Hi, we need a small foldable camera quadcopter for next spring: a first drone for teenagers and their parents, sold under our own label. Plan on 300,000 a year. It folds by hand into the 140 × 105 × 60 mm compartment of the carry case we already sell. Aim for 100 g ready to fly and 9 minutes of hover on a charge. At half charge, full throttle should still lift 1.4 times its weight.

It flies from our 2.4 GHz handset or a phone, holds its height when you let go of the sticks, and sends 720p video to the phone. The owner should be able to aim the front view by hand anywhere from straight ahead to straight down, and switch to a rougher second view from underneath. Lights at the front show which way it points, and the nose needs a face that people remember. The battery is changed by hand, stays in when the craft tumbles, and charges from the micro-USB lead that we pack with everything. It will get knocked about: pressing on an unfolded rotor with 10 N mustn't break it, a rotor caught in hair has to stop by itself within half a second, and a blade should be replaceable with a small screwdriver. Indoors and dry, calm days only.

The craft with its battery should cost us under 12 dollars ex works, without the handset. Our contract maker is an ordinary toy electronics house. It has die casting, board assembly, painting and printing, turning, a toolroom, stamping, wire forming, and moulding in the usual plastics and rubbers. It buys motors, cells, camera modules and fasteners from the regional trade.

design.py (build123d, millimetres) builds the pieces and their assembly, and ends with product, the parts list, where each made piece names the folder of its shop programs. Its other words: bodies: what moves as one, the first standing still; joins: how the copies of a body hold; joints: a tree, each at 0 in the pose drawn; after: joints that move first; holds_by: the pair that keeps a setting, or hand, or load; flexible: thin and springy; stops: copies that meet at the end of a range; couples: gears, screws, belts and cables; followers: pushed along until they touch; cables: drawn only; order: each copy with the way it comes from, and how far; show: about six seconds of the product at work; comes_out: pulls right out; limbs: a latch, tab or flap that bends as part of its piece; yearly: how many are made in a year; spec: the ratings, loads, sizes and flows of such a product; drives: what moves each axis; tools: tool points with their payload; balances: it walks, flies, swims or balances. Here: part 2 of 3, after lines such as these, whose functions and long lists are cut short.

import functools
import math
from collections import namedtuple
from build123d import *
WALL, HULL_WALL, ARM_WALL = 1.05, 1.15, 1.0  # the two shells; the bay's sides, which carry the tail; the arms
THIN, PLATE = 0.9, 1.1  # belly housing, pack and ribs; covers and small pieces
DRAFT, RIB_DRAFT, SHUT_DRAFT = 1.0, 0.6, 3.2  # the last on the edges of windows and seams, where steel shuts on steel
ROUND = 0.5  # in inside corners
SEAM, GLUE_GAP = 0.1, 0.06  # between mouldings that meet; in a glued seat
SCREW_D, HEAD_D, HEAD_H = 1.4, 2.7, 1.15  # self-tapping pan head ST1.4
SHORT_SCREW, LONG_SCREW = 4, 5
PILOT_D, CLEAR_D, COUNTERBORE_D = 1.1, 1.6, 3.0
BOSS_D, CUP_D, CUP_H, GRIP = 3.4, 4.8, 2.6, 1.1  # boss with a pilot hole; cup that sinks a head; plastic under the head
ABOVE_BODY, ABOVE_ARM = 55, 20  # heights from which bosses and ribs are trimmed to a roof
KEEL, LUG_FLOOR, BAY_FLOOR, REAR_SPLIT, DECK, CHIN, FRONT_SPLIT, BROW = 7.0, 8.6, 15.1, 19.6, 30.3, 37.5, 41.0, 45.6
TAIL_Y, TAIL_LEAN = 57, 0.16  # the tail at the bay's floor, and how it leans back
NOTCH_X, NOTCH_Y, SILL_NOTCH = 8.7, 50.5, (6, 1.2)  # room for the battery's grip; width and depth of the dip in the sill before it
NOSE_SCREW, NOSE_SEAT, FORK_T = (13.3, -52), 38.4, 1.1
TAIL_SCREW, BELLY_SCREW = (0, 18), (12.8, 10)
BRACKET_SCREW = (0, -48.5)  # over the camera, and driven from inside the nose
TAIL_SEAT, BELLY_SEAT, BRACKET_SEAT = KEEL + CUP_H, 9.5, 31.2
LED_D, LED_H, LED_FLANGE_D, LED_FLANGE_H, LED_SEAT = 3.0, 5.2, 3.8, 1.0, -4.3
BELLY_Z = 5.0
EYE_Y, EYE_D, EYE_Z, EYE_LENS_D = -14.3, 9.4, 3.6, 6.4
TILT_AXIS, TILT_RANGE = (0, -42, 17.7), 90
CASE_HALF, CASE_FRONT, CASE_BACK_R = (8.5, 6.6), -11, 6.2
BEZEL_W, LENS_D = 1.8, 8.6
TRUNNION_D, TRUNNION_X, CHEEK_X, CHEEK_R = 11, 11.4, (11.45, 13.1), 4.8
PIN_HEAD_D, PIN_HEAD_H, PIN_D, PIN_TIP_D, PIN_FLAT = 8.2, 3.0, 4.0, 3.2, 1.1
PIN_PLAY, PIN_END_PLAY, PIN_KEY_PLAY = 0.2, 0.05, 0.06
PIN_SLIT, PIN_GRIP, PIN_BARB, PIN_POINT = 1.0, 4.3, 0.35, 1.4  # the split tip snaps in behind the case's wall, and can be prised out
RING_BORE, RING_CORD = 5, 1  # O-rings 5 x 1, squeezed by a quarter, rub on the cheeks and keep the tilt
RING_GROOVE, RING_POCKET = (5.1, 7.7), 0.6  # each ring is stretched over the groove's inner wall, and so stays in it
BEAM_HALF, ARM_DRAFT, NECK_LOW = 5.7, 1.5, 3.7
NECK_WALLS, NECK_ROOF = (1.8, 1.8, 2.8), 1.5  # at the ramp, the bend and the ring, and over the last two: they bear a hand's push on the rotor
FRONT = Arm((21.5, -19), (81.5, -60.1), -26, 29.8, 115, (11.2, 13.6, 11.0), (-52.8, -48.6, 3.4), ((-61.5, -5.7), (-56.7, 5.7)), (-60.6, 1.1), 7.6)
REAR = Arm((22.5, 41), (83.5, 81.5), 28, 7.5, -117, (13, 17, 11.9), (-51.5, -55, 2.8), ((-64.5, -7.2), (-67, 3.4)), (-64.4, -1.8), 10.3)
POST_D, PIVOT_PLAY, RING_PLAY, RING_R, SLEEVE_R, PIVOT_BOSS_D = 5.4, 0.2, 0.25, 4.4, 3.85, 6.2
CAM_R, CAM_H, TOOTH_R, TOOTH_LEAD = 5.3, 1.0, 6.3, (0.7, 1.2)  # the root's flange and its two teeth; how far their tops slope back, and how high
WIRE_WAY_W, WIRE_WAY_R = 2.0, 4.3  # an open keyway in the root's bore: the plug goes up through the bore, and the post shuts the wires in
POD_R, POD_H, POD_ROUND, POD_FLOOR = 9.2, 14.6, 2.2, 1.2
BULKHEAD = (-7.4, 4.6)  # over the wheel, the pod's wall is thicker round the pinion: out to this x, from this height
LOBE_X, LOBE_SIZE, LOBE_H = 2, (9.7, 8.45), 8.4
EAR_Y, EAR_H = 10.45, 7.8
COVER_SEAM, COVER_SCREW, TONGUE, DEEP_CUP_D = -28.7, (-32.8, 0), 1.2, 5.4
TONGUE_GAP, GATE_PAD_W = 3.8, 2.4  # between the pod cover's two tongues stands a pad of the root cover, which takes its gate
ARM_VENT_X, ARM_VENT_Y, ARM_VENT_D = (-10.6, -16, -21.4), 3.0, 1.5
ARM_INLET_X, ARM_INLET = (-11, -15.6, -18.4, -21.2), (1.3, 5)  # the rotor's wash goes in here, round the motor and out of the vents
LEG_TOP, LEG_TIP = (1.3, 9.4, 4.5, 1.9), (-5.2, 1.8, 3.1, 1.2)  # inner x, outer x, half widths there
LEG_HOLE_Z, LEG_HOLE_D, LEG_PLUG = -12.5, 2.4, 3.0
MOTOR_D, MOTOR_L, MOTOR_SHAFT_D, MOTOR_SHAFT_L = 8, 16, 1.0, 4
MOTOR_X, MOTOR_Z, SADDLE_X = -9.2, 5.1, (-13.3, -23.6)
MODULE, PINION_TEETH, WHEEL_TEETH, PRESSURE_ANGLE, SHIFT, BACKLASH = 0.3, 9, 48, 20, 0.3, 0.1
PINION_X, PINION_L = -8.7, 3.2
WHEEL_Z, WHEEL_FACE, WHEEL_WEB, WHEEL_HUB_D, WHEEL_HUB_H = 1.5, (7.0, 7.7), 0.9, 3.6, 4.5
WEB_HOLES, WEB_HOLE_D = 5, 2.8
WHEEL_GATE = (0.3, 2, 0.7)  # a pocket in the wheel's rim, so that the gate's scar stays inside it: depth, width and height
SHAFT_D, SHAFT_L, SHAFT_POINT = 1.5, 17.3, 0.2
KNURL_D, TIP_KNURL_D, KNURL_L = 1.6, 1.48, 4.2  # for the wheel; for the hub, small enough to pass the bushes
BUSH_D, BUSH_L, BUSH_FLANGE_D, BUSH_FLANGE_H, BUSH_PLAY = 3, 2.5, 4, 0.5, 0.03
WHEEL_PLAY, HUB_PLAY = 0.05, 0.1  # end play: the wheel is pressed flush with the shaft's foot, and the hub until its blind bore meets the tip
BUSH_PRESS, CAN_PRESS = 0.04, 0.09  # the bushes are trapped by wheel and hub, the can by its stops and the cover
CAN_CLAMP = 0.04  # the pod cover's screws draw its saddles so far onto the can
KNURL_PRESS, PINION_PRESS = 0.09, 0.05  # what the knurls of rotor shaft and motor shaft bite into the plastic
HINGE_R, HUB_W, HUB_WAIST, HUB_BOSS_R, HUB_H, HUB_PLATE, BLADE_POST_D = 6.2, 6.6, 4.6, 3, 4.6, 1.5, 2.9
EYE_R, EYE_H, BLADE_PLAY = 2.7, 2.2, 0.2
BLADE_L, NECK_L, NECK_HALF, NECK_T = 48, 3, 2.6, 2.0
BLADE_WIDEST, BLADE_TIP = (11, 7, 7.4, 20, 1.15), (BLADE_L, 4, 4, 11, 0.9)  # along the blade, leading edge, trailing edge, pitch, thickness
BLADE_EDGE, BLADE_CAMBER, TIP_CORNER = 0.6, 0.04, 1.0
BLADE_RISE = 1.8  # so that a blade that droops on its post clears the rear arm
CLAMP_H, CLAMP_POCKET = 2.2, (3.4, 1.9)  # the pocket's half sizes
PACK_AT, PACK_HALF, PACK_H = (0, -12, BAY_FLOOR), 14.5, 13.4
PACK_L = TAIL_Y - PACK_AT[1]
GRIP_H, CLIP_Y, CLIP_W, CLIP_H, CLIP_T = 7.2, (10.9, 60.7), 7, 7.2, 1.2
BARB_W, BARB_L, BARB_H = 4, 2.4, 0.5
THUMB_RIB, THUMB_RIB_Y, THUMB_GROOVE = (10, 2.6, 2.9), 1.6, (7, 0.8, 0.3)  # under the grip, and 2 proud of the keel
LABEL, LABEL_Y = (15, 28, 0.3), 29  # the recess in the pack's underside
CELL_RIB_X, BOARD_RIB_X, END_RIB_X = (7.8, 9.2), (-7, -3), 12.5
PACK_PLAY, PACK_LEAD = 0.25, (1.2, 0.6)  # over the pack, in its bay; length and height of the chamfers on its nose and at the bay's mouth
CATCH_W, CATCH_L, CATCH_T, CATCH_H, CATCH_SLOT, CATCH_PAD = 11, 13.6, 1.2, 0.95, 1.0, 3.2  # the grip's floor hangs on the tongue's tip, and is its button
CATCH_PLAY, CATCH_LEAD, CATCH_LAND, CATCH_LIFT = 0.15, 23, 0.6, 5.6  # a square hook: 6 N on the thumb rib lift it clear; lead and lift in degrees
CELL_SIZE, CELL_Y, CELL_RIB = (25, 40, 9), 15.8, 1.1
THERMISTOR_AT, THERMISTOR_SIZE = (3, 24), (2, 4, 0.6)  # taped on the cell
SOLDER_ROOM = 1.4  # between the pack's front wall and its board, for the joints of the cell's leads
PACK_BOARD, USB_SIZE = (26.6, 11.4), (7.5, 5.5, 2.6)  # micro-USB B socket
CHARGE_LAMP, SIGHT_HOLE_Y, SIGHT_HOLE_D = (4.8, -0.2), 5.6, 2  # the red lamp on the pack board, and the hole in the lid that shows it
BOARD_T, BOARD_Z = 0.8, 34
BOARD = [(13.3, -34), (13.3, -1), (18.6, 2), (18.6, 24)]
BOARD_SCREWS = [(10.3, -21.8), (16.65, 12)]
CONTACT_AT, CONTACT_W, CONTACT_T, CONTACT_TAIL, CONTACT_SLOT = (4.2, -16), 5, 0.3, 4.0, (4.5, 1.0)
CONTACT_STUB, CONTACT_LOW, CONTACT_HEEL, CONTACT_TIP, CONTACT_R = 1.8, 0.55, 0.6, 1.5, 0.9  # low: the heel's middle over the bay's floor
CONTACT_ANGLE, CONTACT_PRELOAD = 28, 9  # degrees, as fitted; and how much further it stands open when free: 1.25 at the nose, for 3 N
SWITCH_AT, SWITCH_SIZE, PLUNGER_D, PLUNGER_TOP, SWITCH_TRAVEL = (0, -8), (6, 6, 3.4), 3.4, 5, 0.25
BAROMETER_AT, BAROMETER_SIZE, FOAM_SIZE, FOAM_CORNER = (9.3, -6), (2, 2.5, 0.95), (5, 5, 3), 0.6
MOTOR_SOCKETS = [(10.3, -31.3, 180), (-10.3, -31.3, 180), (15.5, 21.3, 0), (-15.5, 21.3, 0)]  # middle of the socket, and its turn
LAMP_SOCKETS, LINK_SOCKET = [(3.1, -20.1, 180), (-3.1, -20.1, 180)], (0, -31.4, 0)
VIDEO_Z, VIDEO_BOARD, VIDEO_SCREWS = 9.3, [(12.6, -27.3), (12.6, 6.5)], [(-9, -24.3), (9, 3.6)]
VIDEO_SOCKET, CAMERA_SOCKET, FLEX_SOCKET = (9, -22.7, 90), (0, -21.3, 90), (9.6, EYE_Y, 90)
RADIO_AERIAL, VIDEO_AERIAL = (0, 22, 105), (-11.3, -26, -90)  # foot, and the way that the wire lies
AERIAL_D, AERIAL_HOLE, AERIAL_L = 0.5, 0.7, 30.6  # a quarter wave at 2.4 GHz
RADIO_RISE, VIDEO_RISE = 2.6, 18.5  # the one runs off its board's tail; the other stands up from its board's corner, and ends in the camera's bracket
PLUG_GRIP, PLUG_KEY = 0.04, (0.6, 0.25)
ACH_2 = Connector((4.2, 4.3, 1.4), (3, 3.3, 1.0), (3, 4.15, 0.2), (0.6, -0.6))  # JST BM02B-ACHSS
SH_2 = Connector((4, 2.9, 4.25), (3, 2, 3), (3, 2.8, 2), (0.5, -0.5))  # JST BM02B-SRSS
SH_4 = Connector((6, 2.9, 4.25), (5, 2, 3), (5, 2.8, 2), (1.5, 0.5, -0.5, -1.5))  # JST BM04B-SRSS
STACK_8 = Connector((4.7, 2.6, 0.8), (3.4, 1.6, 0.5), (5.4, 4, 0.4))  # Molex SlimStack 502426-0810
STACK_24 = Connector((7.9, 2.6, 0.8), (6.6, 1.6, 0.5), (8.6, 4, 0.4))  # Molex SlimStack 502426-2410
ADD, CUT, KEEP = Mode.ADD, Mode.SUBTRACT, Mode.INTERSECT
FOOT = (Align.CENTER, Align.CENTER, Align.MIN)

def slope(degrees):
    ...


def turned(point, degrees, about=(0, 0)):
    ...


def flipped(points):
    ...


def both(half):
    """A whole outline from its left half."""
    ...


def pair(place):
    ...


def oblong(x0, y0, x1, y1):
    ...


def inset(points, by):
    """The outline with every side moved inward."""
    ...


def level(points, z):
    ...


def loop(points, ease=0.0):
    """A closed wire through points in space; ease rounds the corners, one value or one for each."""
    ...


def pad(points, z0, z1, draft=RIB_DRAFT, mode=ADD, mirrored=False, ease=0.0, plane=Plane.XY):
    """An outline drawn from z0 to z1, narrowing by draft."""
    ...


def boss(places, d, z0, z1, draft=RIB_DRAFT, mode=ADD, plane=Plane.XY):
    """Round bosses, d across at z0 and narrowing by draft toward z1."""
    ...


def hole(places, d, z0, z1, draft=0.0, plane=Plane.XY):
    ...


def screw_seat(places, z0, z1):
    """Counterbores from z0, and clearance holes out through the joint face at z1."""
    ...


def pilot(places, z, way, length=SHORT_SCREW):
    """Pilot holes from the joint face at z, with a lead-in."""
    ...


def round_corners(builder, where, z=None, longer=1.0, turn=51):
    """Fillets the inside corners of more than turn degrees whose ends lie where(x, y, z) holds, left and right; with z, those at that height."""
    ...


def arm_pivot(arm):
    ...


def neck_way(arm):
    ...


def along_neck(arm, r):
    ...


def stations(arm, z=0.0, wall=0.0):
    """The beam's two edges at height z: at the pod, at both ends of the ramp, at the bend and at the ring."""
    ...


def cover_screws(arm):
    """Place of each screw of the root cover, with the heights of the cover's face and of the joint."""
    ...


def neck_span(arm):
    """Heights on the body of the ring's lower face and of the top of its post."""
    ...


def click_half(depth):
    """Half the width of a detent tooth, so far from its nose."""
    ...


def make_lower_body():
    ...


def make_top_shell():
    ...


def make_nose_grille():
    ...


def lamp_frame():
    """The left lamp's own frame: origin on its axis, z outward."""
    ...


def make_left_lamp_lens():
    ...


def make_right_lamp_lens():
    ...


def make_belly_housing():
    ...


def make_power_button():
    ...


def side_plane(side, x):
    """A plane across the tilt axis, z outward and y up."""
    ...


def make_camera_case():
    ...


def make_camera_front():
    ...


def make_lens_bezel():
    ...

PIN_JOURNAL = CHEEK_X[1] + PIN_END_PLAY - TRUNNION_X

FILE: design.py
def make_tilt_pin():
    r, barb = PIN_TIP_D / 2, -PIN_JOURNAL - PIN_GRIP
    with BuildPart() as pin:
        # the tip: a barb with a lead-in, two flats, and a slit that runs up through the journal
        with BuildSketch(Plane.XZ):
            Polygon((0, -PIN_JOURNAL), (r, -PIN_JOURNAL), (r, barb), (r + PIN_BARB, barb - 0.15), (r + PIN_BARB, barb - 0.45), (r - 0.15, barb - PIN_POINT),
                    (0, barb - PIN_POINT), align=None)
        revolve(axis=Axis.Z)
        pad(oblong(-PIN_D, -PIN_FLAT, PIN_D, PIN_FLAT), 0, barb - 2 * PIN_POINT, 0, KEEP)
        boss([(0, 0)], PIN_D, 0, 0.3 - PIN_JOURNAL, 0)
        boss([(0, 0)], PIN_D, 0.3 - PIN_JOURNAL, -PIN_JOURNAL, 30)
        pad(oblong(-PIN_SLIT / 2, -PIN_D, PIN_SLIT / 2, PIN_D), 0, barb - 2 * PIN_POINT, -RIB_DRAFT, CUT)
        boss([(0, 0)], PIN_HEAD_D, 0, PIN_HEAD_H, DRAFT)
        fillet(pin.edges().sort_by(Axis.Z)[-1], 0.5)
    return pin.part


def make_friction_ring():
    with BuildPart() as ring:
        Torus((RING_BORE + RING_CORD) / 2, RING_CORD / 2)
    return ring.part


def make_front_camera():
    """Bought: sensor, holder and wide lens; origin on the shoulder behind the lens."""
    with BuildPart() as module:
        Cylinder(LENS_D / 2, PLATE + 0.5, align=FOOT)
        Box(9.6, 9.6, 5, align=(Align.CENTER, Align.CENTER, Align.MAX))
        hole([(0, 0)], 6.6, PLATE + 0.5, PLATE - 0.3, 60)
        with Locations((0, 0, -0.6)):
            Sphere(2)
    return module.part


def make_belly_camera():
    """Bought; origin on the shoulder behind the lens."""
    length = BELLY_Z + THIN - EYE_Z
    with BuildPart() as module:
        Cylinder(EYE_LENS_D / 2, length, align=FOOT)
        Box(8, 8, 2.4, align=(Align.CENTER, Align.CENTER, Align.MAX))
        hole([(0, 0)], 4.8, length, length - 0.6, 60)
        with Locations((0, 0, length - 1.6)):
            Sphere(1.5)
    return module.part


# ---- Arms
def beam(arm, wall=0.0, cover=False):
    """The beam and its cranked neck; with wall, the room inside; with cover, the plate that closes it from below."""
    pod, peak, neck = arm.heights
    wires = []
    for k, (z0, z1) in enumerate(((0, pod), (0, peak), (NECK_LOW, neck), (NECK_LOW, neck), (NECK_LOW, neck))):
        roof = NECK_ROOF if k >= 3 and wall >= ARM_WALL else wall
        low, high = (z0, z0 + PLATE) if cover else (-1 if wall else z0, z1 - roof)
        shift = wall * (k in (1, 2))
        flank = wall + (NECK_WALLS[k - 2] - ARM_WALL if k >= 2 and wall >= ARM_WALL else 0)
        under = [(*p, low) for p in stations(arm, low, flank)[k]]
        over = [(x + shift, y, high) for x, y in stations(arm, high, flank)[k]]
        wires.append(loop(under + over[::-1], 0 if cover else (0, 0, 1 - 0.6 * wall, 1 - 0.6 * wall)))
    return Solid.make_loft(wires, ruled=True)


@functools.cache
def pod(wall=0.0):
    """The gear pod: a barrel under the rotor and a low lobe outboard. With wall, the room inside."""
    low, top, r = -1 if wall else 0, POD_H - wall, lambda z: POD_R - wall - z * slope(ARM_DRAFT)
    with BuildPart() as barrel:
        with BuildSketch(Plane.XZ) as section:
            Polygon((0, low), (r(low), low), (r(top), top), (0, top), align=None)
            fillet(section.vertices().group_by(Axis.Y)[-1].sort_by(Axis.X)[-1], POD_ROUND - wall)
        revolve(axis=Axis.Z)
        for z, less in ((low, low * slope(ARM_DRAFT)), (LOBE_H - 0.8 - 0.4 * wall, 0.4), (LOBE_H - wall, 1.2 - 0.6 * wall)):
            with BuildSketch(Plane.XY.offset(z)):
                with Locations((LOBE_X, 0)):
                    Ellipse(*(v - wall - less for v in LOBE_SIZE))
        loft(ruled=True)
    return barrel.part


EARS = [(0, EAR_Y), (0, -EAR_Y)]
BUSH_LOW = WHEEL_Z + WHEEL_HUB_H + WHEEL_PLAY + BUSH_FLANGE_H
HUB_Z = POD_H + BUSH_FLANGE_H + HUB_PLAY
HUB_BORE_L = WHEEL_Z + SHAFT_L - HUB_Z


def wire_way(arm, grow=0.0):
    """Outline of the keyway for the motor's wires, from the pivot along the neck."""
    across = neck_way(arm).cross(Vector(0, 0, WIRE_WAY_W / 2 + grow))
    return [tuple(Vector(along_neck(arm, r)) + across * side)[:2] for r, side in ((0, 1), (WIRE_WAY_R + grow, 1), (WIRE_WAY_R + grow, -1), (0, -1))]


def arch(r, z, low):
    """A section across the arm: round over the motor's axis, and open downward with draft."""
    with BuildSketch() as section:
        with BuildLine():
            flare = (z - low) * slope(DRAFT)
            Polyline((-r, z), (-r - flare, low), (r + flare, low), (r, z))
            ThreePointArc((r, z), (0, z + r), (-r, z))
        make_face()
    return section.sketch


@functools.cache
def left_arm(arm):
    pivot, top = arm_pivot(arm), arm.heights[2]
    low, motor_end = NECK_LOW - SEAM, MOTOR_X - MOTOR_L
    with BuildPart() as room:
        # the hollow of the beam, less the motor's saddles and stops, the screw bosses and the pivot's sleeve
        add(beam(arm, ARM_WALL))
        pad(oblong(MOTOR_X, -8, 0, 8), MOTOR_Z - MOTOR_D / 2, ABOVE_ARM, -RIB_DRAFT, CUT)
        pad(oblong(MOTOR_X, -8, 0, 8), -2, MOTOR_Z - MOTOR_D / 2, 0, CUT)
        with BuildPart(mode=Mode.PRIVATE) as saddles:
            for x in SADDLE_X:
                pad(oblong(x - ARM_WALL / 2, -8, x + ARM_WALL / 2, 8), MOTOR_Z, ABOVE_ARM, -RIB_DRAFT)
            extrude(Plane.YZ * arch((MOTOR_D - CAN_PRESS) / 2, MOTOR_Z + CAN_PRESS / 2, 0), motor_end, mode=CUT)
            pad(oblong(motor_end - ARM_WALL - 0.15, -8, motor_end - 0.15, 8), MOTOR_Z + 2, ABOVE_ARM, -RIB_DRAFT)
        add(saddles.part, mode=CUT)
        for place, _, joint in cover_screws(arm):
            boss([place], BOSS_D, joint, ABOVE_ARM, -RIB_DRAFT, CUT)
        boss([pivot], 2 * SLEEVE_R, -2, ABOVE_ARM, -RIB_DRAFT, CUT)
    with BuildPart() as gear_room:
        add(pod(ARM_WALL))
        boss([(0, 0)], BUSH_D + 2.2, BUSH_LOW, ABOVE_ARM, -RIB_DRAFT, CUT)
        pad(oblong(-POD_R, -POD_R, BULKHEAD[0], POD_R), BULKHEAD[1], ABOVE_ARM, -RIB_DRAFT, CUT)
    with BuildPart() as shell:
        add([beam(arm), pod()])
        boss(EARS, CUP_D - 0.2, CUP_H, EAR_H, ARM_DRAFT)
        # root ring, with a flange that has a tooth for the unfolded and one for the folded arm
        boss([pivot], 2 * RING_R, low, top + SEAM / 2, ARM_DRAFT)
        boss([pivot], 2 * CAM_R, low, low + CAM_H, 0)
        for turn in (0, arm.fold):
            (back, high), long = TOOTH_LEAD, TOOTH_R - RING_R + 0.3
            tooth = [(TOOTH_R - depth, side * click_half(depth)) for depth, side in ((0, 1), (long, 1), (long, -1), (0, -1))]
            rows = [level([turned((pivot[0] + x - less, pivot[1] + y), 180 - arm.angle - turn, pivot) for x, y in tooth], low + z)
                    for less, z in ((0, 0), (0, CAM_H), (back, CAM_H + high))]
            loft([Face(loop(row)) for row in rows], ruled=True)
        add(room.part, mode=CUT)
        add(gear_room.part, mode=CUT)
        hole([pivot], POST_D + PIVOT_PLAY, low, top + 1, RIB_DRAFT)
        hole([pivot], POST_D + PIVOT_PLAY + 0.6, low, low + 0.4, 45)
        pad(wire_way(arm), low - 0.1, top + 1, mode=CUT, ease=0.3)
        with BuildSketch(Plane.XY.offset(MOTOR_Z + MOTOR_D / 2)):
            with Locations(*[(x, 0) for x in ARM_INLET_X]):
                SlotOverall(*ARM_INLET[::-1], rotation=90)
        extrude(amount=POD_H, mode=CUT)
        # seat of the pod cover, the pinion's way into the pod, and the bushes' seats
        pad(oblong(COVER_SEAM, -20, 20, 20), -1, POD_FLOOR, 0, CUT)
        hole(EARS, CUP_D + SEAM, 0, CUP_H)
        extrude(Plane.YZ.offset(MOTOR_X - 0.5) * arch(2.2, MOTOR_Z, 0), 3, mode=CUT)
        hole([(0, 0)], SHAFT_D + 0.5, BUSH_LOW, POD_H)
        for z, way in ((BUSH_LOW, 1), (POD_H, -1)):
            hole([(0, 0)], BUSH_D - BUSH_PRESS, z, z + way * (BUSH_L + 0.2))
            hole([(0, 0)], BUSH_D + 0.45, z, z + way * 0.3, 45)
        pilot(EARS, CUP_H, 1)
        for place, _, joint in cover_screws(arm):
            pilot([place], joint, 1)
    return shell.part


@functools.cache
def left_cover(arm):
    with BuildPart() as cover:
        add(beam(arm, ARM_WALL + SEAM, cover=True))
        pad(oblong(COVER_SEAM - 2 * SEAM, -20, 20, 20), -1, 5, 0, CUT)
        hole([arm_pivot(arm)], 2 * SLEEVE_R + 0.6, 0, 10)
        pad(oblong(COVER_SCREW[0], -GATE_PAD_W / 2, COVER_SEAM - 2 * SEAM, GATE_PAD_W / 2), PLATE / 2, 2 * PLATE, 0)
        for (place, face, joint), d in zip(cover_screws(arm), (DEEP_CUP_D, CUP_D + 0.1)):
            boss([place], d, face + PLATE / 2, joint)
            screw_seat([place], face, joint)
    return cover.part


def handed(part, right):
    with BuildPart() as piece:
        add(mirror(part, Plane.XZ, mode=Mode.PRIVATE) if right else part)
    return piece.part


def make_front_left_arm():
    return handed(left_arm(FRONT), False)


def make_front_right_arm():
    return handed(left_arm(FRONT), True)


def make_rear_left_arm():
    return handed(left_arm(REAR), False)


def make_rear_right_arm():
    return handed(left_arm(REAR), True)


def make_front_left_cover():
    return handed(left_cover(FRONT), False)


def make_front_right_cover():
    return handed(left_cover(FRONT), True)


def make_rear_left_cover():
    return handed(left_cover(REAR), False)


def make_rear_right_cover():
    return handed(left_cover(REAR), True)


def make_rear_pod_cover():
    inner = BEAM_HALF - ARM_WALL - 0.3
    with BuildPart() as cover:
        with BuildSketch():
            Circle(POD_R)
            with Locations((LOBE_X, 0)):
                Ellipse(*LOBE_SIZE)
            Rectangle(-COVER_SEAM, 2 * BEAM_HALF, align=(Align.MAX, Align.CENTER))
        extrude(amount=POD_FLOOR)
        boss(EARS, CUP_D, 0, CUP_H, ARM_DRAFT)
        # two tongues that lie on the root cover, and two saddles under the motor
        for side in (1, -1):
            pad(oblong(COVER_SEAM - TONGUE, side * TONGUE_GAP / 2, COVER_SEAM + TONGUE, side * inner), PLATE, 2 * PLATE, 0)
        for x in SADDLE_X:
            pad(oblong(x - PLATE / 2, -inner, x + PLATE / 2, inner), 0.5, MOTOR_Z - 1.4, 0)
        boss([(0, MOTOR_Z + CAN_CLAMP)], MOTOR_D, MOTOR_X - MOTOR_L - 0.3, MOTOR_X + 0.3, 0, CUT, Plane.YZ)
        hole([(x, side * ARM_VENT_Y) for x in ARM_VENT_X for side in (1, -1)], ARM_VENT_D, 0, POD_FLOOR)
        screw_seat(EARS, 0, CUP_H)
    return cover.part


def leg_section(z, wall=0.0):
    """The leg's four-cornered section at a height under the arm."""
    inner, outer, wide, narrow = (a + (b - a) * -z / FRONT.base for a, b in zip(LEG_TOP, LEG_TIP))
    return level(inset([(inner, -wide), (outer, -narrow), (outer, narrow), (inner, wide)], wall), z)


def make_front_pod_cover():
    with BuildPart() as cover:
        add(make_rear_pod_cover())
        # the plug that the leg is set on
        root, end = (leg_section(z, PLATE + GLUE_GAP / 2) for z in (0, -LEG_PLUG))
        x = root[0][0] + 0.2
        along = (x - end[0][0]) / (end[1][0] - end[0][0])
        y = end[0][1] + (end[1][1] - end[0][1]) * along
        loft([Face(loop(root, 0.6)), Face(loop([(x, y, -LEG_PLUG), *end[1:3], (x, -y, -LEG_PLUG)], 0.6))], ruled=True)
        hole([((root[0][0] + end[1][0]) / 2, 0)], 2.4, POD_FLOOR, PLATE - LEG_PLUG, DRAFT)
    return cover.part


LEG_X = (LEG_TOP[0] + LEG_TOP[1]) / 2
LEG_LEAN = math.degrees(math.atan((LEG_X - (LEG_TIP[0] + LEG_TIP[1]) / 2) / FRONT.base))
LEG_FRAME = Pos(LEG_X, 0, 0) * Rot(0, LEG_LEAN, 0)


def leg_skin(z0, z1, wall=0.0):
    return [LEG_FRAME.inverse() * Face(loop(leg_section(z, wall), 0.9 - 0.4 * wall)) for z in (z0, z1)]


def make_leg():
    with BuildPart() as leg:
        loft(leg_skin(0, -FRONT.base), ruled=True)
        loft(leg_skin(0.5, 3 - FRONT.base, PLATE), ruled=True, mode=CUT)
        hole([(0, LEG_HOLE_Z)], LEG_HOLE_D, -6, 6, plane=Plane.XZ)
    return leg.part


# ---- Rotor drive
RATIO = WHEEL_TEETH / PINION_TEETH
PITCH_R = MODULE * PINION_TEETH / 2
BASE_R = PITCH_R * math.cos(math.radians(PRESSURE_ANGLE))
TIP_R, ROOT_R = PITCH_R + MODULE * (0.9 + SHIFT), PITCH_R - MODULE * (1.25 - SHIFT)


def half_tooth(r):
    """Half the angle of a pinion tooth at radius r, in radians."""
    involute = lambda a: math.tan(a) - a
    return (math.pi / 2 + 2 * SHIFT * slope(PRESSURE_ANGLE)) / PINION_TEETH + involute(math.radians(PRESSURE_ANGLE)) - involute(math.acos(min(BASE_R / r, 1)))


def make_pinion():
    at = lambda r, k, side: turned((r, 0), 360 * k / PINION_TEETH + side * math.degrees(half_tooth(r)))
    with BuildPart() as pinion:
        with BuildSketch():
            with BuildLine():
                for k in range(PINION_TEETH):
                    for side in (-1, 1):
                        Line(at(ROOT_R, k, side), at(BASE_R, k, side))
                        ThreePointArc(*(at(r, k, side) for r in (BASE_R, (BASE_R + TIP_R) / 2, TIP_R)))
                    Line(at(TIP_R, k, -1), at(TIP_R, k, 1))
                    RadiusArc(at(ROOT_R, k, 1), at(ROOT_R, k + 1, -1), -ROOT_R)
            make_face()
        extrude(amount=PINION_L)
        hole([(0, 0)], MOTOR_SHAFT_D - PINION_PRESS, 0, PINION_L)
        hole([(0, 0)], MOTOR_SHAFT_D + 0.3, 0, 0.3, 45)
    return pinion.part


def make_crown_wheel():
    axis = MOTOR_Z - WHEEL_Z
    root, tip = axis - TIP_R - 0.6 * MODULE, axis - ROOT_R - 0.5 * MODULE

    def section(r):
        """At each radius a crown tooth is the rack that rolls on the pinion there."""
        rolling = r / RATIO
        flank = math.sqrt(rolling**2 - BASE_R**2) / BASE_R
        half = lambda z: (2 * math.pi * r / WHEEL_TEETH - 2 * rolling * half_tooth(rolling) - BACKLASH) / 2 - (z - axis + rolling) * flank
        return Face(loop([(r, side * half(z), z) for side, z in ((-1, root - 0.05), (1, root - 0.05), (1, tip), (-1, tip))]))

    inner, outer = WHEEL_FACE
    with BuildPart() as wheel:
        with BuildSketch(Plane.XZ):
            hub, bore = WHEEL_HUB_D / 2, (KNURL_D - KNURL_PRESS) / 2
            Polygon((bore, 0), (outer + 0.05, 0), (outer + 0.05, root), (inner - 0.2, root), (inner - 0.25, WHEEL_WEB), (hub, WHEEL_WEB),
                    (hub - 0.05, WHEEL_HUB_H), (bore + 0.2, WHEEL_HUB_H), (bore, WHEEL_HUB_H - 0.3), align=None)
        revolve(axis=Axis.Z)
        tooth = loft([section(inner), section(outer)], ruled=True, mode=Mode.PRIVATE)
        with PolarLocations(0, WHEEL_TEETH, 180 / WHEEL_TEETH):
            add(tooth)
        with PolarLocations((hub + inner) / 2, WEB_HOLES):
            Hole(WEB_HOLE_D / 2)
        deep, wide, high = WHEEL_GATE
        pad(oblong(-outer - 1, -wide / 2, deep - outer, wide / 2), 0, high, 0, CUT)
    return wheel.part


def make_rotor_shaft():
    r, foot, tip, lead = SHAFT_D / 2, KNURL_D / 2, TIP_KNURL_D / 2, 1.5 * SHAFT_POINT
    with BuildPart() as shaft:
        with BuildSketch(Plane.XZ):
            Polygon((0, 0), (foot - SHAFT_POINT, 0), (foot, lead), (foot, KNURL_L), (r, KNURL_L), (r, SHAFT_L - HUB_BORE_L), (tip, SHAFT_L - HUB_BORE_L),
                    (tip, SHAFT_L - lead), (tip - SHAFT_POINT, SHAFT_L), (0, SHAFT_L), align=None)
        revolve(axis=Axis.Z)
    return shaft.part


def make_bush():
    """Bought; origin under the flange."""
    with BuildPart() as bush:
        boss([(0, 0)], BUSH_D, 0, -BUSH_L, 0)
        chamfer(bush.edges().sort_by(Axis.Z)[0], 0.2)
        boss([(0, 0)], BUSH_FLANGE_D, 0, BUSH_FLANGE_H, 0)
        hole([(0, 0)], SHAFT_D + BUSH_PLAY, -BUSH_L, BUSH_FLANGE_H)
    return bush.part


def make_motor_can():
    """Bought; origin on the front face."""
    with BuildPart() as can:
        boss([(0, 0)], MOTOR_D, 0, -MOTOR_L, 0)
        fillet(can.edges().filter_by(GeomType.CIRCLE), 0.3)
        hole([(0, 0)], MOTOR_SHAFT_D + 0.04, 0, 2 - MOTOR_L)
    return can.part


def make_motor_shaft():
    with BuildPart() as shaft:
        boss([(0, 0)], MOTOR_SHAFT_D, 2.05 - MOTOR_L, MOTOR_SHAFT_L, 0)
        chamfer(shaft.edges().sort_by(Axis.Z)[-1], 0.15)
    return shaft.part


# ---- Rotor
HINGES = pair((HINGE_R, 0))
BLADE_Z = HUB_H - BLADE_PLAY - EYE_H / 2
BLADE_SWING = 180 - math.degrees(math.asin((HUB_BOSS_R + NECK_HALF) / HINGE_R))


def make_hub():
    seat = BLADE_Z - EYE_H / 2
    with BuildPart() as hub:
        with BuildSketch(Plane.XY.offset(seat)):
            Rectangle(2 * HINGE_R, HUB_WAIST)
            Circle(HUB_BOSS_R)
            with Locations(*HINGES):
                Circle(HUB_W / 2)
        extrude(amount=-HUB_PLATE)
        boss([(0, 0)], 2 * HUB_BOSS_R, seat, HUB_H, 0)
        boss([(0, 0)], BUSH_FLANGE_D + 0.4, seat, 0, 0)
        boss(HINGES, BLADE_POST_D, seat, HUB_H, 0)
        hole([(0, 0)], TIP_KNURL_D - KNURL_PRESS, 0, HUB_BORE_L)
        hole([(0, 0)], TIP_KNURL_D + 0.4, 0, 0.3, 45)
        hole(HINGES, PILOT_D, 0, HUB_H)
    return hub.part


def make_clamp_plate():
    with BuildPart() as plate:
        with BuildSketch():
            SlotCenterToCenter(2 * HINGE_R, HUB_W)
        extrude(amount=CLAMP_H)
        fillet(plate.faces().sort_by(Axis.Z)[-1].edges(), 0.6)
        screw_seat(HINGES, CLAMP_H, 0)
        x, y = CLAMP_POCKET
        pad(oblong(-x, -y, x, y), GRIP, CLAMP_H, -DRAFT, CUT, ease=0.6)
    return plate.part


def blade_line(x):
    """Leading edge, middle and trailing edge of an anticlockwise blade's camber line at x, and the thickness there."""
    along = (x - BLADE_WIDEST[0]) / (BLADE_L - BLADE_WIDEST[0])
    grown = min(max((x - NECK_L) / (BLADE_WIDEST[0] - NECK_L), 0), 1)
    grown = grown * grown * (3 - 2 * grown)
    lead, trail, pitch, thick = (neck + (a + (b - a) * along - neck) * grown
                                 for neck, a, b in zip((NECK_HALF, NECK_HALF, 0, NECK_T), BLADE_WIDEST[1:], BLADE_TIP[1:]))
    rise, camber = BLADE_RISE * max(along, 0), BLADE_CAMBER * (lead + trail) * grown / 2
    line = [Vector(x, y, rise + y * slope(pitch) + lift) for y, lift in ((lead, -camber), ((lead - trail) / 2, camber), (-trail, -camber))]
    return line, thick, NECK_T + (BLADE_EDGE - NECK_T) * grown


def blade_section(x):
    (lead, middle, trail), thick, edge = blade_line(x)
    edge, thick = Vector(0, 0, edge / 2), Vector(0, 0, thick / 2 + 0.01)
    back, face = (Edge.make_spline([lead + edge * side, middle + thick * side, trail + edge * side][::side], parameters=[0, 1, 2]) for side in (1, -1))
    return Face(Wire([back, Edge.make_line(trail + edge, trail - edge), face, Edge.make_line(lead - edge, lead + edge)]))


BLADE_STATIONS = [NECK_L + 1.5 * k for k in range(31)]


@functools.cache
def anticlockwise_blade():
    x, lead, trail = BLADE_TIP[:3]
    with BuildPart() as blade:
        loft([blade_section(station) for station in BLADE_STATIONS])
        extrude(blade_section(NECK_L), NECK_L, dir=(-1, 0, 0))
        for y, side in ((lead, 1), (-trail, -1)):
            pad([(x + 0.3, y - side * (TIP_CORNER + 0.5)), (x - 0.35, y - side * 0.35), (x - TIP_CORNER - 1, y + side * 0.5), (x + 0.3, y + side * 0.5)], -3, 6,
                0, CUT)
        boss([(0, 0)], 2 * EYE_R, -EYE_H / 2, EYE_H / 2, 0)
        hole([(0, 0)], BLADE_POST_D + BLADE_PLAY, -EYE_H, EYE_H)
    return blade.part


def make_anticlockwise_blade():
    return handed(anticlockwise_blade(), False)


def make_clockwise_blade():
    return handed(anticlockwise_blade(), True)


# ---- Battery pack
SILL_Y = NOTCH_Y - WALL - PACK_AT[1]  # the front edge of the tail's sill, in the pack's frame
LID_Z = PACK_H - THIN
PACK_BOARD_Y = THIN + SOLDER_ROOM
GRIP_Y, CATCH_ROOT = NOTCH_Y - PACK_AT[1], SILL_Y - CATCH_L
BOARD_RIB_Y = PACK_BOARD_Y + BOARD_T + SEAM
BOARD_RIB = oblong(BOARD_RIB_X[0], BOARD_RIB_Y, BOARD_RIB_X[1], BOARD_RIB_Y + THIN)
CLIP_X, BARB_Z = PACK_HALF - CLIP_T - SEAM, LID_Z - CLIP_H + 1.5  # the floor of a clip's recess, and the face of its barb


def pack_outline(z, wall=0.0):
    spread = (z - PACK_H) * slope(RIB_DRAFT)
    return level(inset(oblong(-PACK_HALF - spread, -spread, PACK_HALF + spread, PACK_L + z * TAIL_LEAN), wall), z)


def grip_outline(z, wall=0.0):
    spread = z * slope(RIB_DRAFT)
    return level(inset(oblong(0.25 - NOTCH_X - spread, GRIP_Y - spread, NOTCH_X - 0.25 + spread, PACK_L - 0.1 + z * TAIL_LEAN), wall), z)


def tray_notches():
    """(outline, floor) of the notches in the tray's walls: for the two contacts and the charging socket."""
    inner, outer, x, half = PACK_HALF - THIN - 0.4, PACK_HALF + 1, CONTACT_AT[0], CONTACT_W / 2 + 0.5
    contact = oblong(x - half, -1, x + half, THIN + 0.3)
    socket = (oblong(-outer, BOARD_RIB_Y - 0.25, -inner, BOARD_RIB_Y + USB_SIZE[2] + 0.2), THIN + (PACK_BOARD[1] - USB_SIZE[0]) / 2 - 0.2)
    return [(contact, 2), (flipped(contact), 2), socket]

def make_battery_tray():
    with BuildPart() as tray:
        loft([Face(loop(pack_outline(z), 0.5)) for z in (0, LID_Z)], ruled=True)
        loft([Face(loop(grip_outline(z), 0.5)) for z in (-GRIP_H, 0.5)], ruled=True)
        loft([Face(loop(pack_outline(z, THIN))) for z in (THIN, PACK_H)], ruled=True, mode=CUT)
        for y in CLIP_Y:
            half = CLIP_W / 2 + SEAM + THIN
            pad(oblong(CLIP_X - PLATE, y - half, PACK_HALF - THIN / 2, y + half), THIN / 2, LID_Z, mirrored=True)
        round_corners(tray, lambda x, y, z: z > THIN - 0.01)
        with BuildPart(mode=CUT) as well:
            loft([Face(loop(grip_outline(z, THIN))) for z in (THIN - GRIP_H, 3 * THIN)], ruled=True)
            fillet(well.edges().filter_by(lambda edge: edge.center().Z < 2 * THIN), ROUND)
        edge = PACK_HALF - PACK_H * slope(RIB_DRAFT)
        pad([(edge - ROUND, -0.1), (edge + 0.1, -0.1), (edge + 0.1, ROUND)], 1, -PACK_L - 1, 0, CUT, mirrored=True, plane=Plane.XZ)
        long, high = PACK_LEAD
        pad([(-0.1, -0.1), (long, -0.1), (-0.1, high)], -PACK_HALF - 1, PACK_HALF + 1, 0, CUT, plane=Plane.YZ)
        # the label's recess; the floor is raised over it, and on along the catch's tongue
        wide, long, deep = LABEL
        label = oblong(-wide / 2, LABEL_Y - long / 2, wide / 2, LABEL_Y + long / 2)
        pad(oblong(-wide / 2 - THIN, LABEL_Y - long / 2 - THIN, wide / 2 + THIN, GRIP_Y + THIN - 0.1), THIN / 2, CATCH_T, 0)
        pad(label, -0.1, deep, 30, CUT, ease=1.2)
        for outline, floor in tray_notches():
            pad(outline, floor, PACK_H, -SHUT_DRAFT, CUT)
        # four recesses with barbs for the lid's clips
        for y in CLIP_Y:
            half = CLIP_W / 2 + SEAM
            pad(oblong(CLIP_X, y - half, PACK_HALF + 1, y + half), LID_Z - CLIP_H - SEAM, PACK_H, 0, CUT, mirrored=True)
            barb = [(CLIP_X - 0.3, BARB_Z), (CLIP_X + BARB_H, BARB_Z), (CLIP_X + BARB_H, BARB_Z + 0.5), (CLIP_X, BARB_Z + BARB_L),
                    (CLIP_X - 0.3, BARB_Z + BARB_L)]
            pad(barb, -y - BARB_W / 2, -y + BARB_W / 2, 0, mirrored=True, plane=Plane.XZ)
        # the catch: a tongue in the floor with a hook under it; it runs on down the grip's front, and ends in the grip's floor
        half, outer, end = CATCH_W / 2, CATCH_W / 2 + CATCH_SLOT, GRIP_Y + CATCH_PAD
        hook = SILL_Y - CATCH_PLAY
        toe = hook - CATCH_LAND - CATCH_H / slope(CATCH_LEAD)
        pad([(hook, 0.3), (hook, -CATCH_H), (hook - CATCH_LAND, -CATCH_H), (toe, 0), (toe, 0.3)], -half - 0.2, half + 0.2, 0, plane=Plane.YZ)
        pad(both([(half, end), (half, CATCH_ROOT), (outer, CATCH_ROOT), (outer, end + CATCH_SLOT)]), -GRIP_H - 0.1, CATCH_T + 0.1, -RIB_DRAFT, CUT)
        y, (wide, long, high) = GRIP_Y + THUMB_RIB_Y, THUMB_RIB
        pad(oblong(-wide / 2, y - long / 2, wide / 2, y + long / 2), 0.3 - GRIP_H, -GRIP_H - high, 3, ease=0.7)
        with BuildSketch(Plane.XY.offset(-GRIP_H - high)):
            with Locations((0, y)):
                SlotOverall(*THUMB_GROOVE[:2])
        extrude(amount=THUMB_GROOVE[2], mode=CUT)
        # ribs under the cell, and before and behind the board
        pad(oblong(CELL_RIB_X[0], CELL_Y + 2, CELL_RIB_X[1], CELL_Y + CELL_SIZE[1] - 2), 0.5, THIN + CELL_RIB, 0, mirrored=True)
        pad(oblong(END_RIB_X, THIN / 2, PACK_HALF - 0.6, PACK_BOARD_Y - SEAM), 0.8, LID_Z - 1, mirrored=True)
        pad(oblong(END_RIB_X, BOARD_RIB_Y, PACK_HALF - 0.6, BOARD_RIB_Y + PLATE), 0.5, LID_Z - 1)
        pad(BOARD_RIB, 0.5, THIN + 0.7, 0)
    return tray.part


def make_battery_lid():
    with BuildPart() as lid:
        extrude(Face(loop(pack_outline(LID_Z), 0.5)), THIN, dir=(0, 0, 1))
        long, high = PACK_LEAD
        pad([(-0.1, PACK_H + 0.1), (long, PACK_H + 0.1), (-0.1, PACK_H - high)], -PACK_HALF - 1, PACK_HALF + 1, 0, CUT, plane=Plane.YZ)
        for y in CLIP_Y:
            pad(oblong(CLIP_X + 0.02, y - CLIP_W / 2, PACK_HALF - 0.03, y + CLIP_W / 2), LID_Z + 0.1, LID_Z - CLIP_H, mirrored=True)
            pad(oblong(CLIP_X - 1, y - BARB_W / 2 - SEAM, PACK_HALF + 1, y + BARB_W / 2 + SEAM), BARB_Z - 0.03, LID_Z - 1, 0, CUT, mirrored=True)
        # a rib behind the board, and one over the cell
        pad(BOARD_RIB, LID_Z + 0.1, LID_Z - 1, 0)
        pad(oblong(-0.5, CELL_Y + 4, 0.5, CELL_Y + CELL_SIZE[1] - 4), LID_Z + 0.1, LID_Z - 0.8, 0)
        # the sight hole over the charging lamp, whose board faces the cell
        hole([(-CHARGE_LAMP[0], SIGHT_HOLE_Y)], SIGHT_HOLE_D, LID_Z, PACK_H)
    return lid.part


def make_cell():
    with BuildPart() as cell:
        Box(*CELL_SIZE, align=(Align.CENTER, Align.MIN, Align.MIN))
        fillet(cell.edges().filter_by(Axis.Y), 1.5)
    return cell.part


def make_thermistor():
    """Bought: a film thermistor."""
    with BuildPart() as film:
        Box(*THERMISTOR_SIZE, align=FOOT)
    return film.part


KNEE_R, KNEE = CONTACT_R + CONTACT_T / 2, math.radians(CONTACT_ANGLE)
CONTACT_LEG = BOARD_Z - BAY_FLOOR - CONTACT_LOW - KNEE_R
CONTACT_REACH = PACK_AT[1] + PACK_BOARD_Y - CONTACT_AT[1] - CONTACT_T / 2
CONTACT_RUN = (CONTACT_REACH - CONTACT_HEEL - 2 * KNEE_R) / math.sin(KNEE)
CONTACT_NOSE_Z = BOARD_Z - CONTACT_LEG + CONTACT_RUN * math.cos(KNEE)
CONTACTS = pair(CONTACT_AT)  # plus, minus


def make_battery_contact():
    """A hairpin: its leg lies on the bay's ribs, and its arm rises to the pack. Origin where the tail leaves the board's underside."""
    with BuildPart() as contact:
        with BuildSketch(Plane.YZ):
            with BuildLine():
                leg = Line((0, CONTACT_STUB), (0, -CONTACT_LEG))
                foot = JernArc(leg @ 1, leg % 1, KNEE_R, 90)
                heel = PolarLine(foot @ 1, CONTACT_HEEL, direction=foot % 1)
                knee = JernArc(heel @ 1, heel % 1, KNEE_R, 90 - CONTACT_ANGLE)
                run = PolarLine(knee @ 1, CONTACT_RUN, direction=knee % 1)
                nose = JernArc(run @ 1, run % 1, KNEE_R, 2 * CONTACT_ANGLE)
                PolarLine(nose @ 1, CONTACT_TIP, direction=nose % 1)
            trace(line_width=CONTACT_T)
        extrude(amount=CONTACT_W / 2, both=True)
        pad(oblong(CONTACT_TAIL / 2, -1, CONTACT_W, 1), 0, 3, 0, CUT, mirrored=True)
    return contact.part


# ---- Boards, bare, and what is bought for them
def board(outline, holes, slots=()):
    # The vias, and the holes for the charging socket's legs and the cell's leads, are in the layout only
    with BuildPart() as laminate:
        with BuildSketch() as shape:
            Polygon(*outline, align=None)
            fillet(shape.vertices(), 1)
            for places, d in holes:
                with Locations(*places):
                    Circle(d / 2, mode=CUT)
            for place in slots:
                with Locations(place):
                    SlotOverall(*CONTACT_SLOT, mode=CUT)
        extrude(amount=BOARD_T)
    return laminate.part


def make_flight_board():
    return board(both(BOARD), [([p for place in BOARD_SCREWS for p in pair(place)], CLEAR_D), ([RADIO_AERIAL[:2]], AERIAL_HOLE)], CONTACTS)


def make_video_board():
    return board(both(VIDEO_BOARD), [(VIDEO_SCREWS, CLEAR_D), ([VIDEO_AERIAL[:2]], AERIAL_HOLE)])


def make_pack_board():
    wide, high = PACK_BOARD
    return board(oblong(-wide / 2, -high / 2, wide / 2, high / 2), [])


def aerial(rise):
    """Bought: a tinned wire, bent over at that height above its board; origin on the board."""
    with BuildPart() as wire:
        with BuildLine(Plane.XZ) as path:
            FilletPolyline((0, -BOARD_T - 0.5), (0, rise), (AERIAL_L - rise, rise), radius=1)
        with BuildSketch(Plane.XY.offset(-BOARD_T - 0.5)):
            Circle(AERIAL_D / 2)
        sweep(path=path.line)
    return wire.part


def make_aerial():
    return aerial(RADIO_RISE)


def make_video_aerial():
    return aerial(VIDEO_RISE)


def make_barometer():
    """Bought: BMP280, with its port in the lid."""
    with BuildPart() as chip:
        Box(*BAROMETER_SIZE, align=FOOT)
        hole([(0.4, 0.7)], 0.3, BAROMETER_SIZE[2], BAROMETER_SIZE[2] - 0.1)
    return chip.part


def make_barometer_foam():
    with BuildPart() as foam:
        with BuildSketch():
            RectangleRounded(*FOAM_SIZE[:2], FOAM_CORNER)
        extrude(amount=FOAM_SIZE[2])
    return foam.part


def socket(kind):
    """A socket that is plugged from above, with a keyway at one side; origin on the board under its middle."""
    # Its contacts and solder tabs are left out
    hanging = (Align.CENTER, Align.CENTER, Align.MAX)
    with BuildPart() as housing:
        Box(*kind.body, align=FOOT)
        with Locations((0, 0, kind.body[2])):
            Box(*kind.mouth, align=hanging, mode=CUT)
            with Locations((0, -kind.mouth[1] / 2)):
                Box(PLUG_KEY[0] + 0.1, 2 * PLUG_KEY[1] + 0.1, kind.mouth[2], align=hanging, mode=CUT)
    return housing.part


def plug(kind):
    """The keyed plug of that socket, in the socket's frame."""
    (wide, deep, high), hanging = kind.mouth, (Align.CENTER, Align.CENTER, Align.MAX)
    with BuildPart() as housing:
        with Locations((0, 0, kind.body[2])):
            Box(*kind.head, align=FOOT)
            Box(wide + PLUG_GRIP, deep, high, align=hanging)
            with Locations((0, -deep / 2)):
                Box(PLUG_KEY[0], 2 * PLUG_KEY[1], high, align=hanging)
    return housing.part


def make_motor_socket():
    return socket(ACH_2)


def make_motor_plug():
    return plug(ACH_2)


def make_lamp_socket():
    return socket(SH_2)


def make_lamp_plug():
    return plug(SH_2)


def make_lead_socket():
    return socket(SH_4)


def make_lead_plug():
    return plug(SH_4)


def make_camera_socket():
    return socket(STACK_24)


def make_camera_plug():
    return plug(STACK_24)


def make_flex_socket():
    return socket(STACK_8)


def make_flex_plug():
    return plug(STACK_8)


def make_charging_socket():
    """Micro-USB B receptacle: its mouth is 6.9 x 1.85."""
    with BuildPart() as shell:
        Box(*USB_SIZE, align=(Align.CENTER, Align.MAX, Align.MIN))
        mouth = [(2.7, 0.35), (3.45, 1.1), (3.45, 2.2)]
        pad(both(mouth), 0, 3.5, 0, CUT, plane=Plane.XZ)
        pad(oblong(-2.5, 1.3, 2.5, 1.9), 0.8, 3.5, 0, plane=Plane.XZ)
    return shell.part


def make_switch_case():
    with BuildPart() as case:
        Box(*SWITCH_SIZE, align=FOOT)
        hole([(0, 0)], PLUNGER_D + 0.1, SWITCH_SIZE[2], 1 - SWITCH_TRAVEL)
        hole([(0, 0)], PLUNGER_D + 1.2, 2, 1 - SWITCH_TRAVEL)
    return case.part


def make_switch_plunger():
    with BuildPart() as plunger:
        boss([(0, 0)], PLUNGER_D, 1, PLUNGER_TOP, 0)
        boss([(0, 0)], PLUNGER_D + 1, 1, 2, 0)
    return plunger.part


def make_headlamp():
    """LED 3, its legs cropped for the lead."""
    with BuildPart() as led:
        boss([(0, 0)], LED_D, 0, LED_H, 0)
        fillet(led.edges().sort_by(Axis.Z)[-1], LED_D / 2 - 0.05)
        boss([(0, 0)], LED_FLANGE_D, 0, LED_FLANGE_H, 0)
        with Locations((0, 1.25), (0, -1.25)):
            Box(0.5, 0.5, 4, align=(Align.CENTER, Align.CENTER, Align.MAX))
    return led.part


def screw(length):
    r, head = SCREW_D / 2, HEAD_D / 2
    with BuildPart() as fastener:
        with BuildSketch(Plane.XZ):
            Polygon((0, -length), (0.15, -length), (r, 1.1 - length), (r, 0), (head, 0), (head, 0.65), (head - 0.4, HEAD_H), (0, HEAD_H), align=None)
        revolve(axis=Axis.Z)
        with BuildSketch(Plane.XY.offset(HEAD_H)):
            Rectangle(1.5, 0.35)
            Rectangle(0.35, 1.5)
        extrude(amount=-0.7, mode=CUT)
    return fastener.part


def make_short_screw():
    return screw(SHORT_SCREW)


def make_long_screw():
    return screw(LONG_SCREW)


# ---- Places
Corner = namedtuple("Corner", "name arm side spin blades")  # spin: +1 anticlockwise from above; blades: their direction at rest
CORNERS = [Corner("front left", FRONT, 1, -1, 62), Corner("front right", FRONT, -1, 1, 118), Corner("rear left", REAR, 1, 1, 122),
           Corner("rear right", REAR, -1, -1, 58)]
UPWARD = Rot(180, 0, 0)  # a screw driven from below


def heading(c):
    return c.arm.angle if c.side > 0 else 180 - c.arm.angle


def arm_place(c):
    return Location((c.side * c.arm.rotor[0], c.arm.rotor[1], c.arm.base), (0, 0, heading(c)))


def motor_place(c):
    return arm_place(c) * Pos(MOTOR_X, 0, MOTOR_Z) * Rot(0, 90, 0)


def hub_place(c):
    return arm_place(c) * Pos(0, 0, HUB_Z) * Rot(0, 0, c.blades - heading(c))


def blade_places(c):
    return [hub_place(c) * Rot(0, 0, turn) * Pos(HINGE_R, 0, BLADE_Z) for turn in (0, 180)]


def arm_screws(c):
    spots = [(p, 0, CUP_H) for p in EARS] + cover_screws(c.arm)
    return [arm_place(c) * Pos(x, c.side * y, joint - GRIP) * UPWARD for (x, y), _, joint in spots]


def on_board(x, y, turn=0, z=BOARD_Z):
    return Location((x, y, z + BOARD_T), (0, 0, turn))


CAMERA = Pos(TILT_AXIS)
CAMERA_FACE = CAMERA * Pos(0, CASE_FRONT, 0) * Rot(90, 0, 0)
PACK = Pos(PACK_AT)
PACK_BOARD_PLACE = PACK * Pos(0, PACK_BOARD_Y, THIN + PACK_BOARD[1] / 2) * Rot(-90, 0, 180)
LANDS = [tuple((PACK_BOARD_PLACE.inverse() * Pos(x, 0, CONTACT_NOSE_Z)).position)[:2] for x, _ in CONTACTS]  # where the contacts meet the pack board
THERMISTOR = PACK * Pos(*THERMISTOR_AT, THIN + CELL_RIB + CELL_SIZE[2])
USB_AT = (PACK_HALF - 0.5, 0, -90)
left_lamp = Plane(lamp_frame())
LAMPS = [lamp_frame(), Plane(flipped([tuple(left_lamp.origin)])[0], x_dir=-Vector(flipped([tuple(left_lamp.x_dir)])[0]),
                             z_dir=flipped([tuple(left_lamp.z_dir)])[0]).location]
LEAD_SOCKETS = [on_board(*LINK_SOCKET), on_board(*VIDEO_SOCKET, VIDEO_Z)]
BELLY_SCREW_PLACES = [Pos(*TAIL_SCREW, TAIL_SEAT - GRIP) * UPWARD, *[Pos(*p, BELLY_SEAT - GRIP) * UPWARD for p in pair(BELLY_SCREW)],
                      Pos(*BRACKET_SCREW, BRACKET_SEAT + GRIP)]
BOARD_SCREW_PLACES = [on_board(*p) for place in BOARD_SCREWS for p in pair(place)] + [on_board(*p, z=VIDEO_Z) for p in VIDEO_SCREWS]
SHELL_SEATS = [(NOSE_SCREW, NOSE_SEAT), *[(arm.pivot, neck_span(arm)[1]) for arm in (FRONT, REAR)]]
SHELL_SCREW_PLACES = [Pos(*p, z - GRIP) * UPWARD for place, z in SHELL_SEATS for p in pair(place)]

if __name__ == "__main__":
    front_pod_cover, rear_pod_cover, leg, pin, ring = make_front_pod_cover(), make_rear_pod_cover(), make_leg(), make_tilt_pin(), make_friction_ring()
    can, motor_shaft, pinion, wheel, shaft, bush = make_motor_can(), make_motor_shaft(), make_pinion(), make_crown_wheel(), make_rotor_shaft(), make_bush()
    hub, clamp, clockwise, anticlockwise = make_hub(), make_clamp_plate(), make_clockwise_blade(), make_anticlockwise_blade()
    motor_socket, motor_plug, lead_socket, lead_plug = make_motor_socket(), make_motor_plug(), make_lead_socket(), make_lead_plug()
    lamp_socket, lamp_plug = make_lamp_socket(), make_lamp_plug()
    short_screw, long_screw, contact, headlamp = make_short_screw(), make_long_screw(), make_battery_contact(), make_headlamp()
    arms = [arm_place(c) for c in CORNERS]
    assembly = Compound(children=[
        Location() * make_lower_body(),  # Lower body-1
        Location() * make_top_shell(),  # Top shell-1
        Location() * make_belly_housing(),  # Belly housing-1
        Location() * make_nose_grille(),  # Nose grille-1
        LAMPS[0] * make_left_lamp_lens(),  # Left lamp lens-1
        LAMPS[1] * make_right_lamp_lens(),  # Right lamp lens-1
        *[place * Pos(0, 0, LED_SEAT) * headlamp for place in LAMPS],  # Headlamp
        arms[0] * make_front_left_arm(),  # Front left arm-1
        arms[1] * make_front_right_arm(),  # Front right arm-1
        arms[2] * make_rear_left_arm(),  # Rear left arm-1
        arms[3] * make_rear_right_arm(),  # Rear right arm-1
        arms[0] * make_front_left_cover(),  # Front left cover-1
        arms[1] * make_front_right_cover(),  # Front right cover-1
        arms[2] * make_rear_left_cover(),  # Rear left cover-1
        arms[3] * make_rear_right_cover(),  # Rear right cover-1
        *[place * front_pod_cover for place in arms[:2]],  # Front pod cover
        *[place * rear_pod_cover for place in arms[2:]],  # Rear pod cover
        *[place * LEG_FRAME * leg for place in arms[:2]],  # Leg
        *[place * short_screw for c in CORNERS for place in arm_screws(c)],  # Arm screw
        *[motor_place(c) * can for c in CORNERS],  # Motor can
        *[motor_place(c) * motor_shaft for c in CORNERS],  # Motor shaft
        *[motor_place(c) * Pos(0, 0, PINION_X - MOTOR_X) * pinion for c in CORNERS],  # Pinion
        *[place * Pos(0, 0, WHEEL_Z) * wheel for place in arms],  # Crown wheel
        *[place * Pos(0, 0, WHEEL_Z) * shaft for place in arms],  # Rotor shaft
        *[place * seat * bush for place in arms for seat in (Pos(0, 0, BUSH_LOW) * UPWARD, Pos(0, 0, POD_H))],  # Bush
        *[hub_place(c) * hub for c in CORNERS],  # Hub
        *[hub_place(c) * Pos(0, 0, HUB_H) * clamp for c in CORNERS],  # Clamp plate
        *[place * clockwise for c in CORNERS if c.spin < 0 for place in blade_places(c)],  # Clockwise blade
        *[place * anticlockwise for c in CORNERS if c.spin > 0 for place in blade_places(c)],  # Anticlockwise blade
        *[hub_place(c) * Pos(*p, HUB_H + GRIP) * short_screw for c in CORNERS for p in HINGES],  # Blade screw
        CAMERA * make_camera_case(),  # Camera case-1
        CAMERA_FACE * make_camera_front(),  # Camera front-1
        CAMERA_FACE * make_lens_bezel(),  # Lens bezel-1
        CAMERA_FACE * Pos(0, 0, -PLATE) * make_front_camera(),  # Front camera-1
        *[CAMERA * side_plane(side, CHEEK_X[1] + PIN_END_PLAY).location * pin for side in (1, -1)],  # Tilt pin
        *[CAMERA * side_plane(side, TRUNNION_X - RING_POCKET + RING_CORD / 2).location * ring for side in (1, -1)],  # Friction ring
        Pos(0, EYE_Y, BELLY_Z + THIN) * UPWARD * make_belly_camera(),  # Belly camera-1
        Pos(0, 0, VIDEO_Z) * make_video_board(),  # Video board-1
        on_board(*CAMERA_SOCKET, VIDEO_Z) * make_camera_socket(),  # Camera socket-1
        on_board(*CAMERA_SOCKET, VIDEO_Z) * make_camera_plug(),  # Camera plug-1
        on_board(*FLEX_SOCKET, VIDEO_Z) * make_flex_socket(),  # Flex socket-1
        on_board(*FLEX_SOCKET, VIDEO_Z) * make_flex_plug(),  # Flex plug-1
        on_board(*VIDEO_AERIAL, VIDEO_Z) * make_video_aerial(),  # Video aerial-1
        Pos(0, 0, BOARD_Z) * make_flight_board(),  # Flight board-1
        *[Pos(*p, BOARD_Z) * contact for p in CONTACTS],  # Battery contact
        *[on_board(*p) * motor_socket for p in MOTOR_SOCKETS],  # Motor socket
        *[on_board(*p) * motor_plug for p in MOTOR_SOCKETS],  # Motor plug
        *[place * lead_socket for place in LEAD_SOCKETS],  # Lead socket
        *[place * lead_plug for place in LEAD_SOCKETS],  # Lead plug
        *[on_board(*p) * lamp_socket for p in LAMP_SOCKETS],  # Lamp socket
        *[on_board(*p) * lamp_plug for p in LAMP_SOCKETS],  # Lamp plug
        on_board(*RADIO_AERIAL) * make_aerial(),  # Aerial-1
        on_board(*BAROMETER_AT) * make_barometer(),  # Barometer-1
        on_board(*BAROMETER_AT) * make_barometer_foam(),  # Barometer foam-1
        on_board(*SWITCH_AT) * make_switch_case(),  # Switch case-1
        on_board(*SWITCH_AT) * make_switch_plunger(),  # Switch plunger-1
        on_board(*SWITCH_AT) * Pos(0, 0, SWITCH_SIZE[2] + 0.5) * make_power_button(),  # Power button-1
        PACK * make_battery_tray(),  # Battery tray-1
        PACK * make_battery_lid(),  # Battery lid-1
        PACK * Pos(0, CELL_Y, THIN + CELL_RIB) * make_cell(),  # Cell-1
        THERMISTOR * make_thermistor(),  # Thermistor-1
        PACK_BOARD_PLACE * make_pack_board(),  # Pack board-1
        PACK_BOARD_PLACE * on_board(*USB_AT, 0) * make_charging_socket(),  # Charging socket-1
        *[place * short_screw for place in BELLY_SCREW_PLACES],  # Belly screw
        *[place * short_screw for place in BOARD_SCREW_PLACES],  # Board screw
        *[place * long_screw for place in SHELL_SCREW_PLACES],  # Shell screw
    ])

# ---- The product
GREY, BLACK = "#a9abae plastic", "#1d1d1f plastic"
UP, DOWN = [0, 0, 1], [0, 0, -1]
MOTOR = "coreless DC motor 816, 3.7 V 6.5 W, 70,000 rpm unloaded, 0.34 ohm, with knurled shaft"
MOTOR_AMPS = 2.4  # the most that the flight board lets through


def spot(place, point=(0, 0, 0)):
    return [round(v, 3) for v in (place * Pos(point)).position]


def way(place, direction):
    return [round(v, 5) for v in (place * Pos(direction)).position - place.position]


def copies(name, *numbers):
    return [f"{name}-{n}" for n in numbers]


def moulded(name, material="ABS", finish=GREY):
    return {name: {"folder": name.lower().replace(" ", "_"), "material": material, "finish": finish}}


def bought(name, what, material, finish, grams):
    return {name: {"bought": what, "material": material, "finish": finish, "grams": grams}}


def corner_copies(c):
    """The copies at one corner."""
    n, title = CORNERS.index(c) + 1, c.name.capitalize()
    k = sum(other.spin == c.spin for other in CORNERS[:n])
    named = {name: f"{name}-{n}" for name in ("Motor can", "Motor shaft", "Pinion", "Crown wheel", "Rotor shaft", "Hub", "Clamp plate")}
    return named | {
        "arm": f"{title} arm-1", "cover": f"{title} cover-1", "pod cover": f"Front pod cover-{n}" if c.arm is FRONT else f"Rear pod cover-{n - 2}",
        "leg": copies("Leg", n) * (c.arm is FRONT),
        "bushes": copies("Bush", 2 * n - 1, 2 * n), "screws": copies("Arm screw", *range(4 * n - 3, 4 * n + 1)),
        "blade screws": copies("Blade screw", 2 * n - 1, 2 * n),
        "blades": copies("Clockwise blade" if c.spin < 0 else "Anticlockwise blade", 2 * k - 1, 2 * k)}


def spinning(turns):
    return {f"{c.name} rotor": c.spin * 360 * turns for c in CORNERS}


def stowed(c):
    """Hub across the beam and both blades trailing along it."""
    return {f"{c.name} rotor": (heading(c) + 90 - c.blades + 180) % 360 - 180, f"{c.name} blade 1": 90, f"{c.name} blade 2": -90}


# The motor wires' way from each left pivot to the flight board, with a loop of slack: points and directions.
WIRE_WAYS = {
    FRONT: [((22.5, -29, 43.4), (-0.3, -1, 0)), ((19, -40, 41.5), (-0.6, -1, -0.3)), ((12.5, -42, 38), (-1, 0.5, -0.4))],
    REAR: [((26.2, 40.5, 22.6), (-0.1, -1, 0)), ((22, 35.3, 24), (-1, -0.6, 0.2)), ((17.3, 33, 30), (-0.1, 0, 1)), ((16, 30.5, 35.4), (-0.2, -1, 0.5))],
}
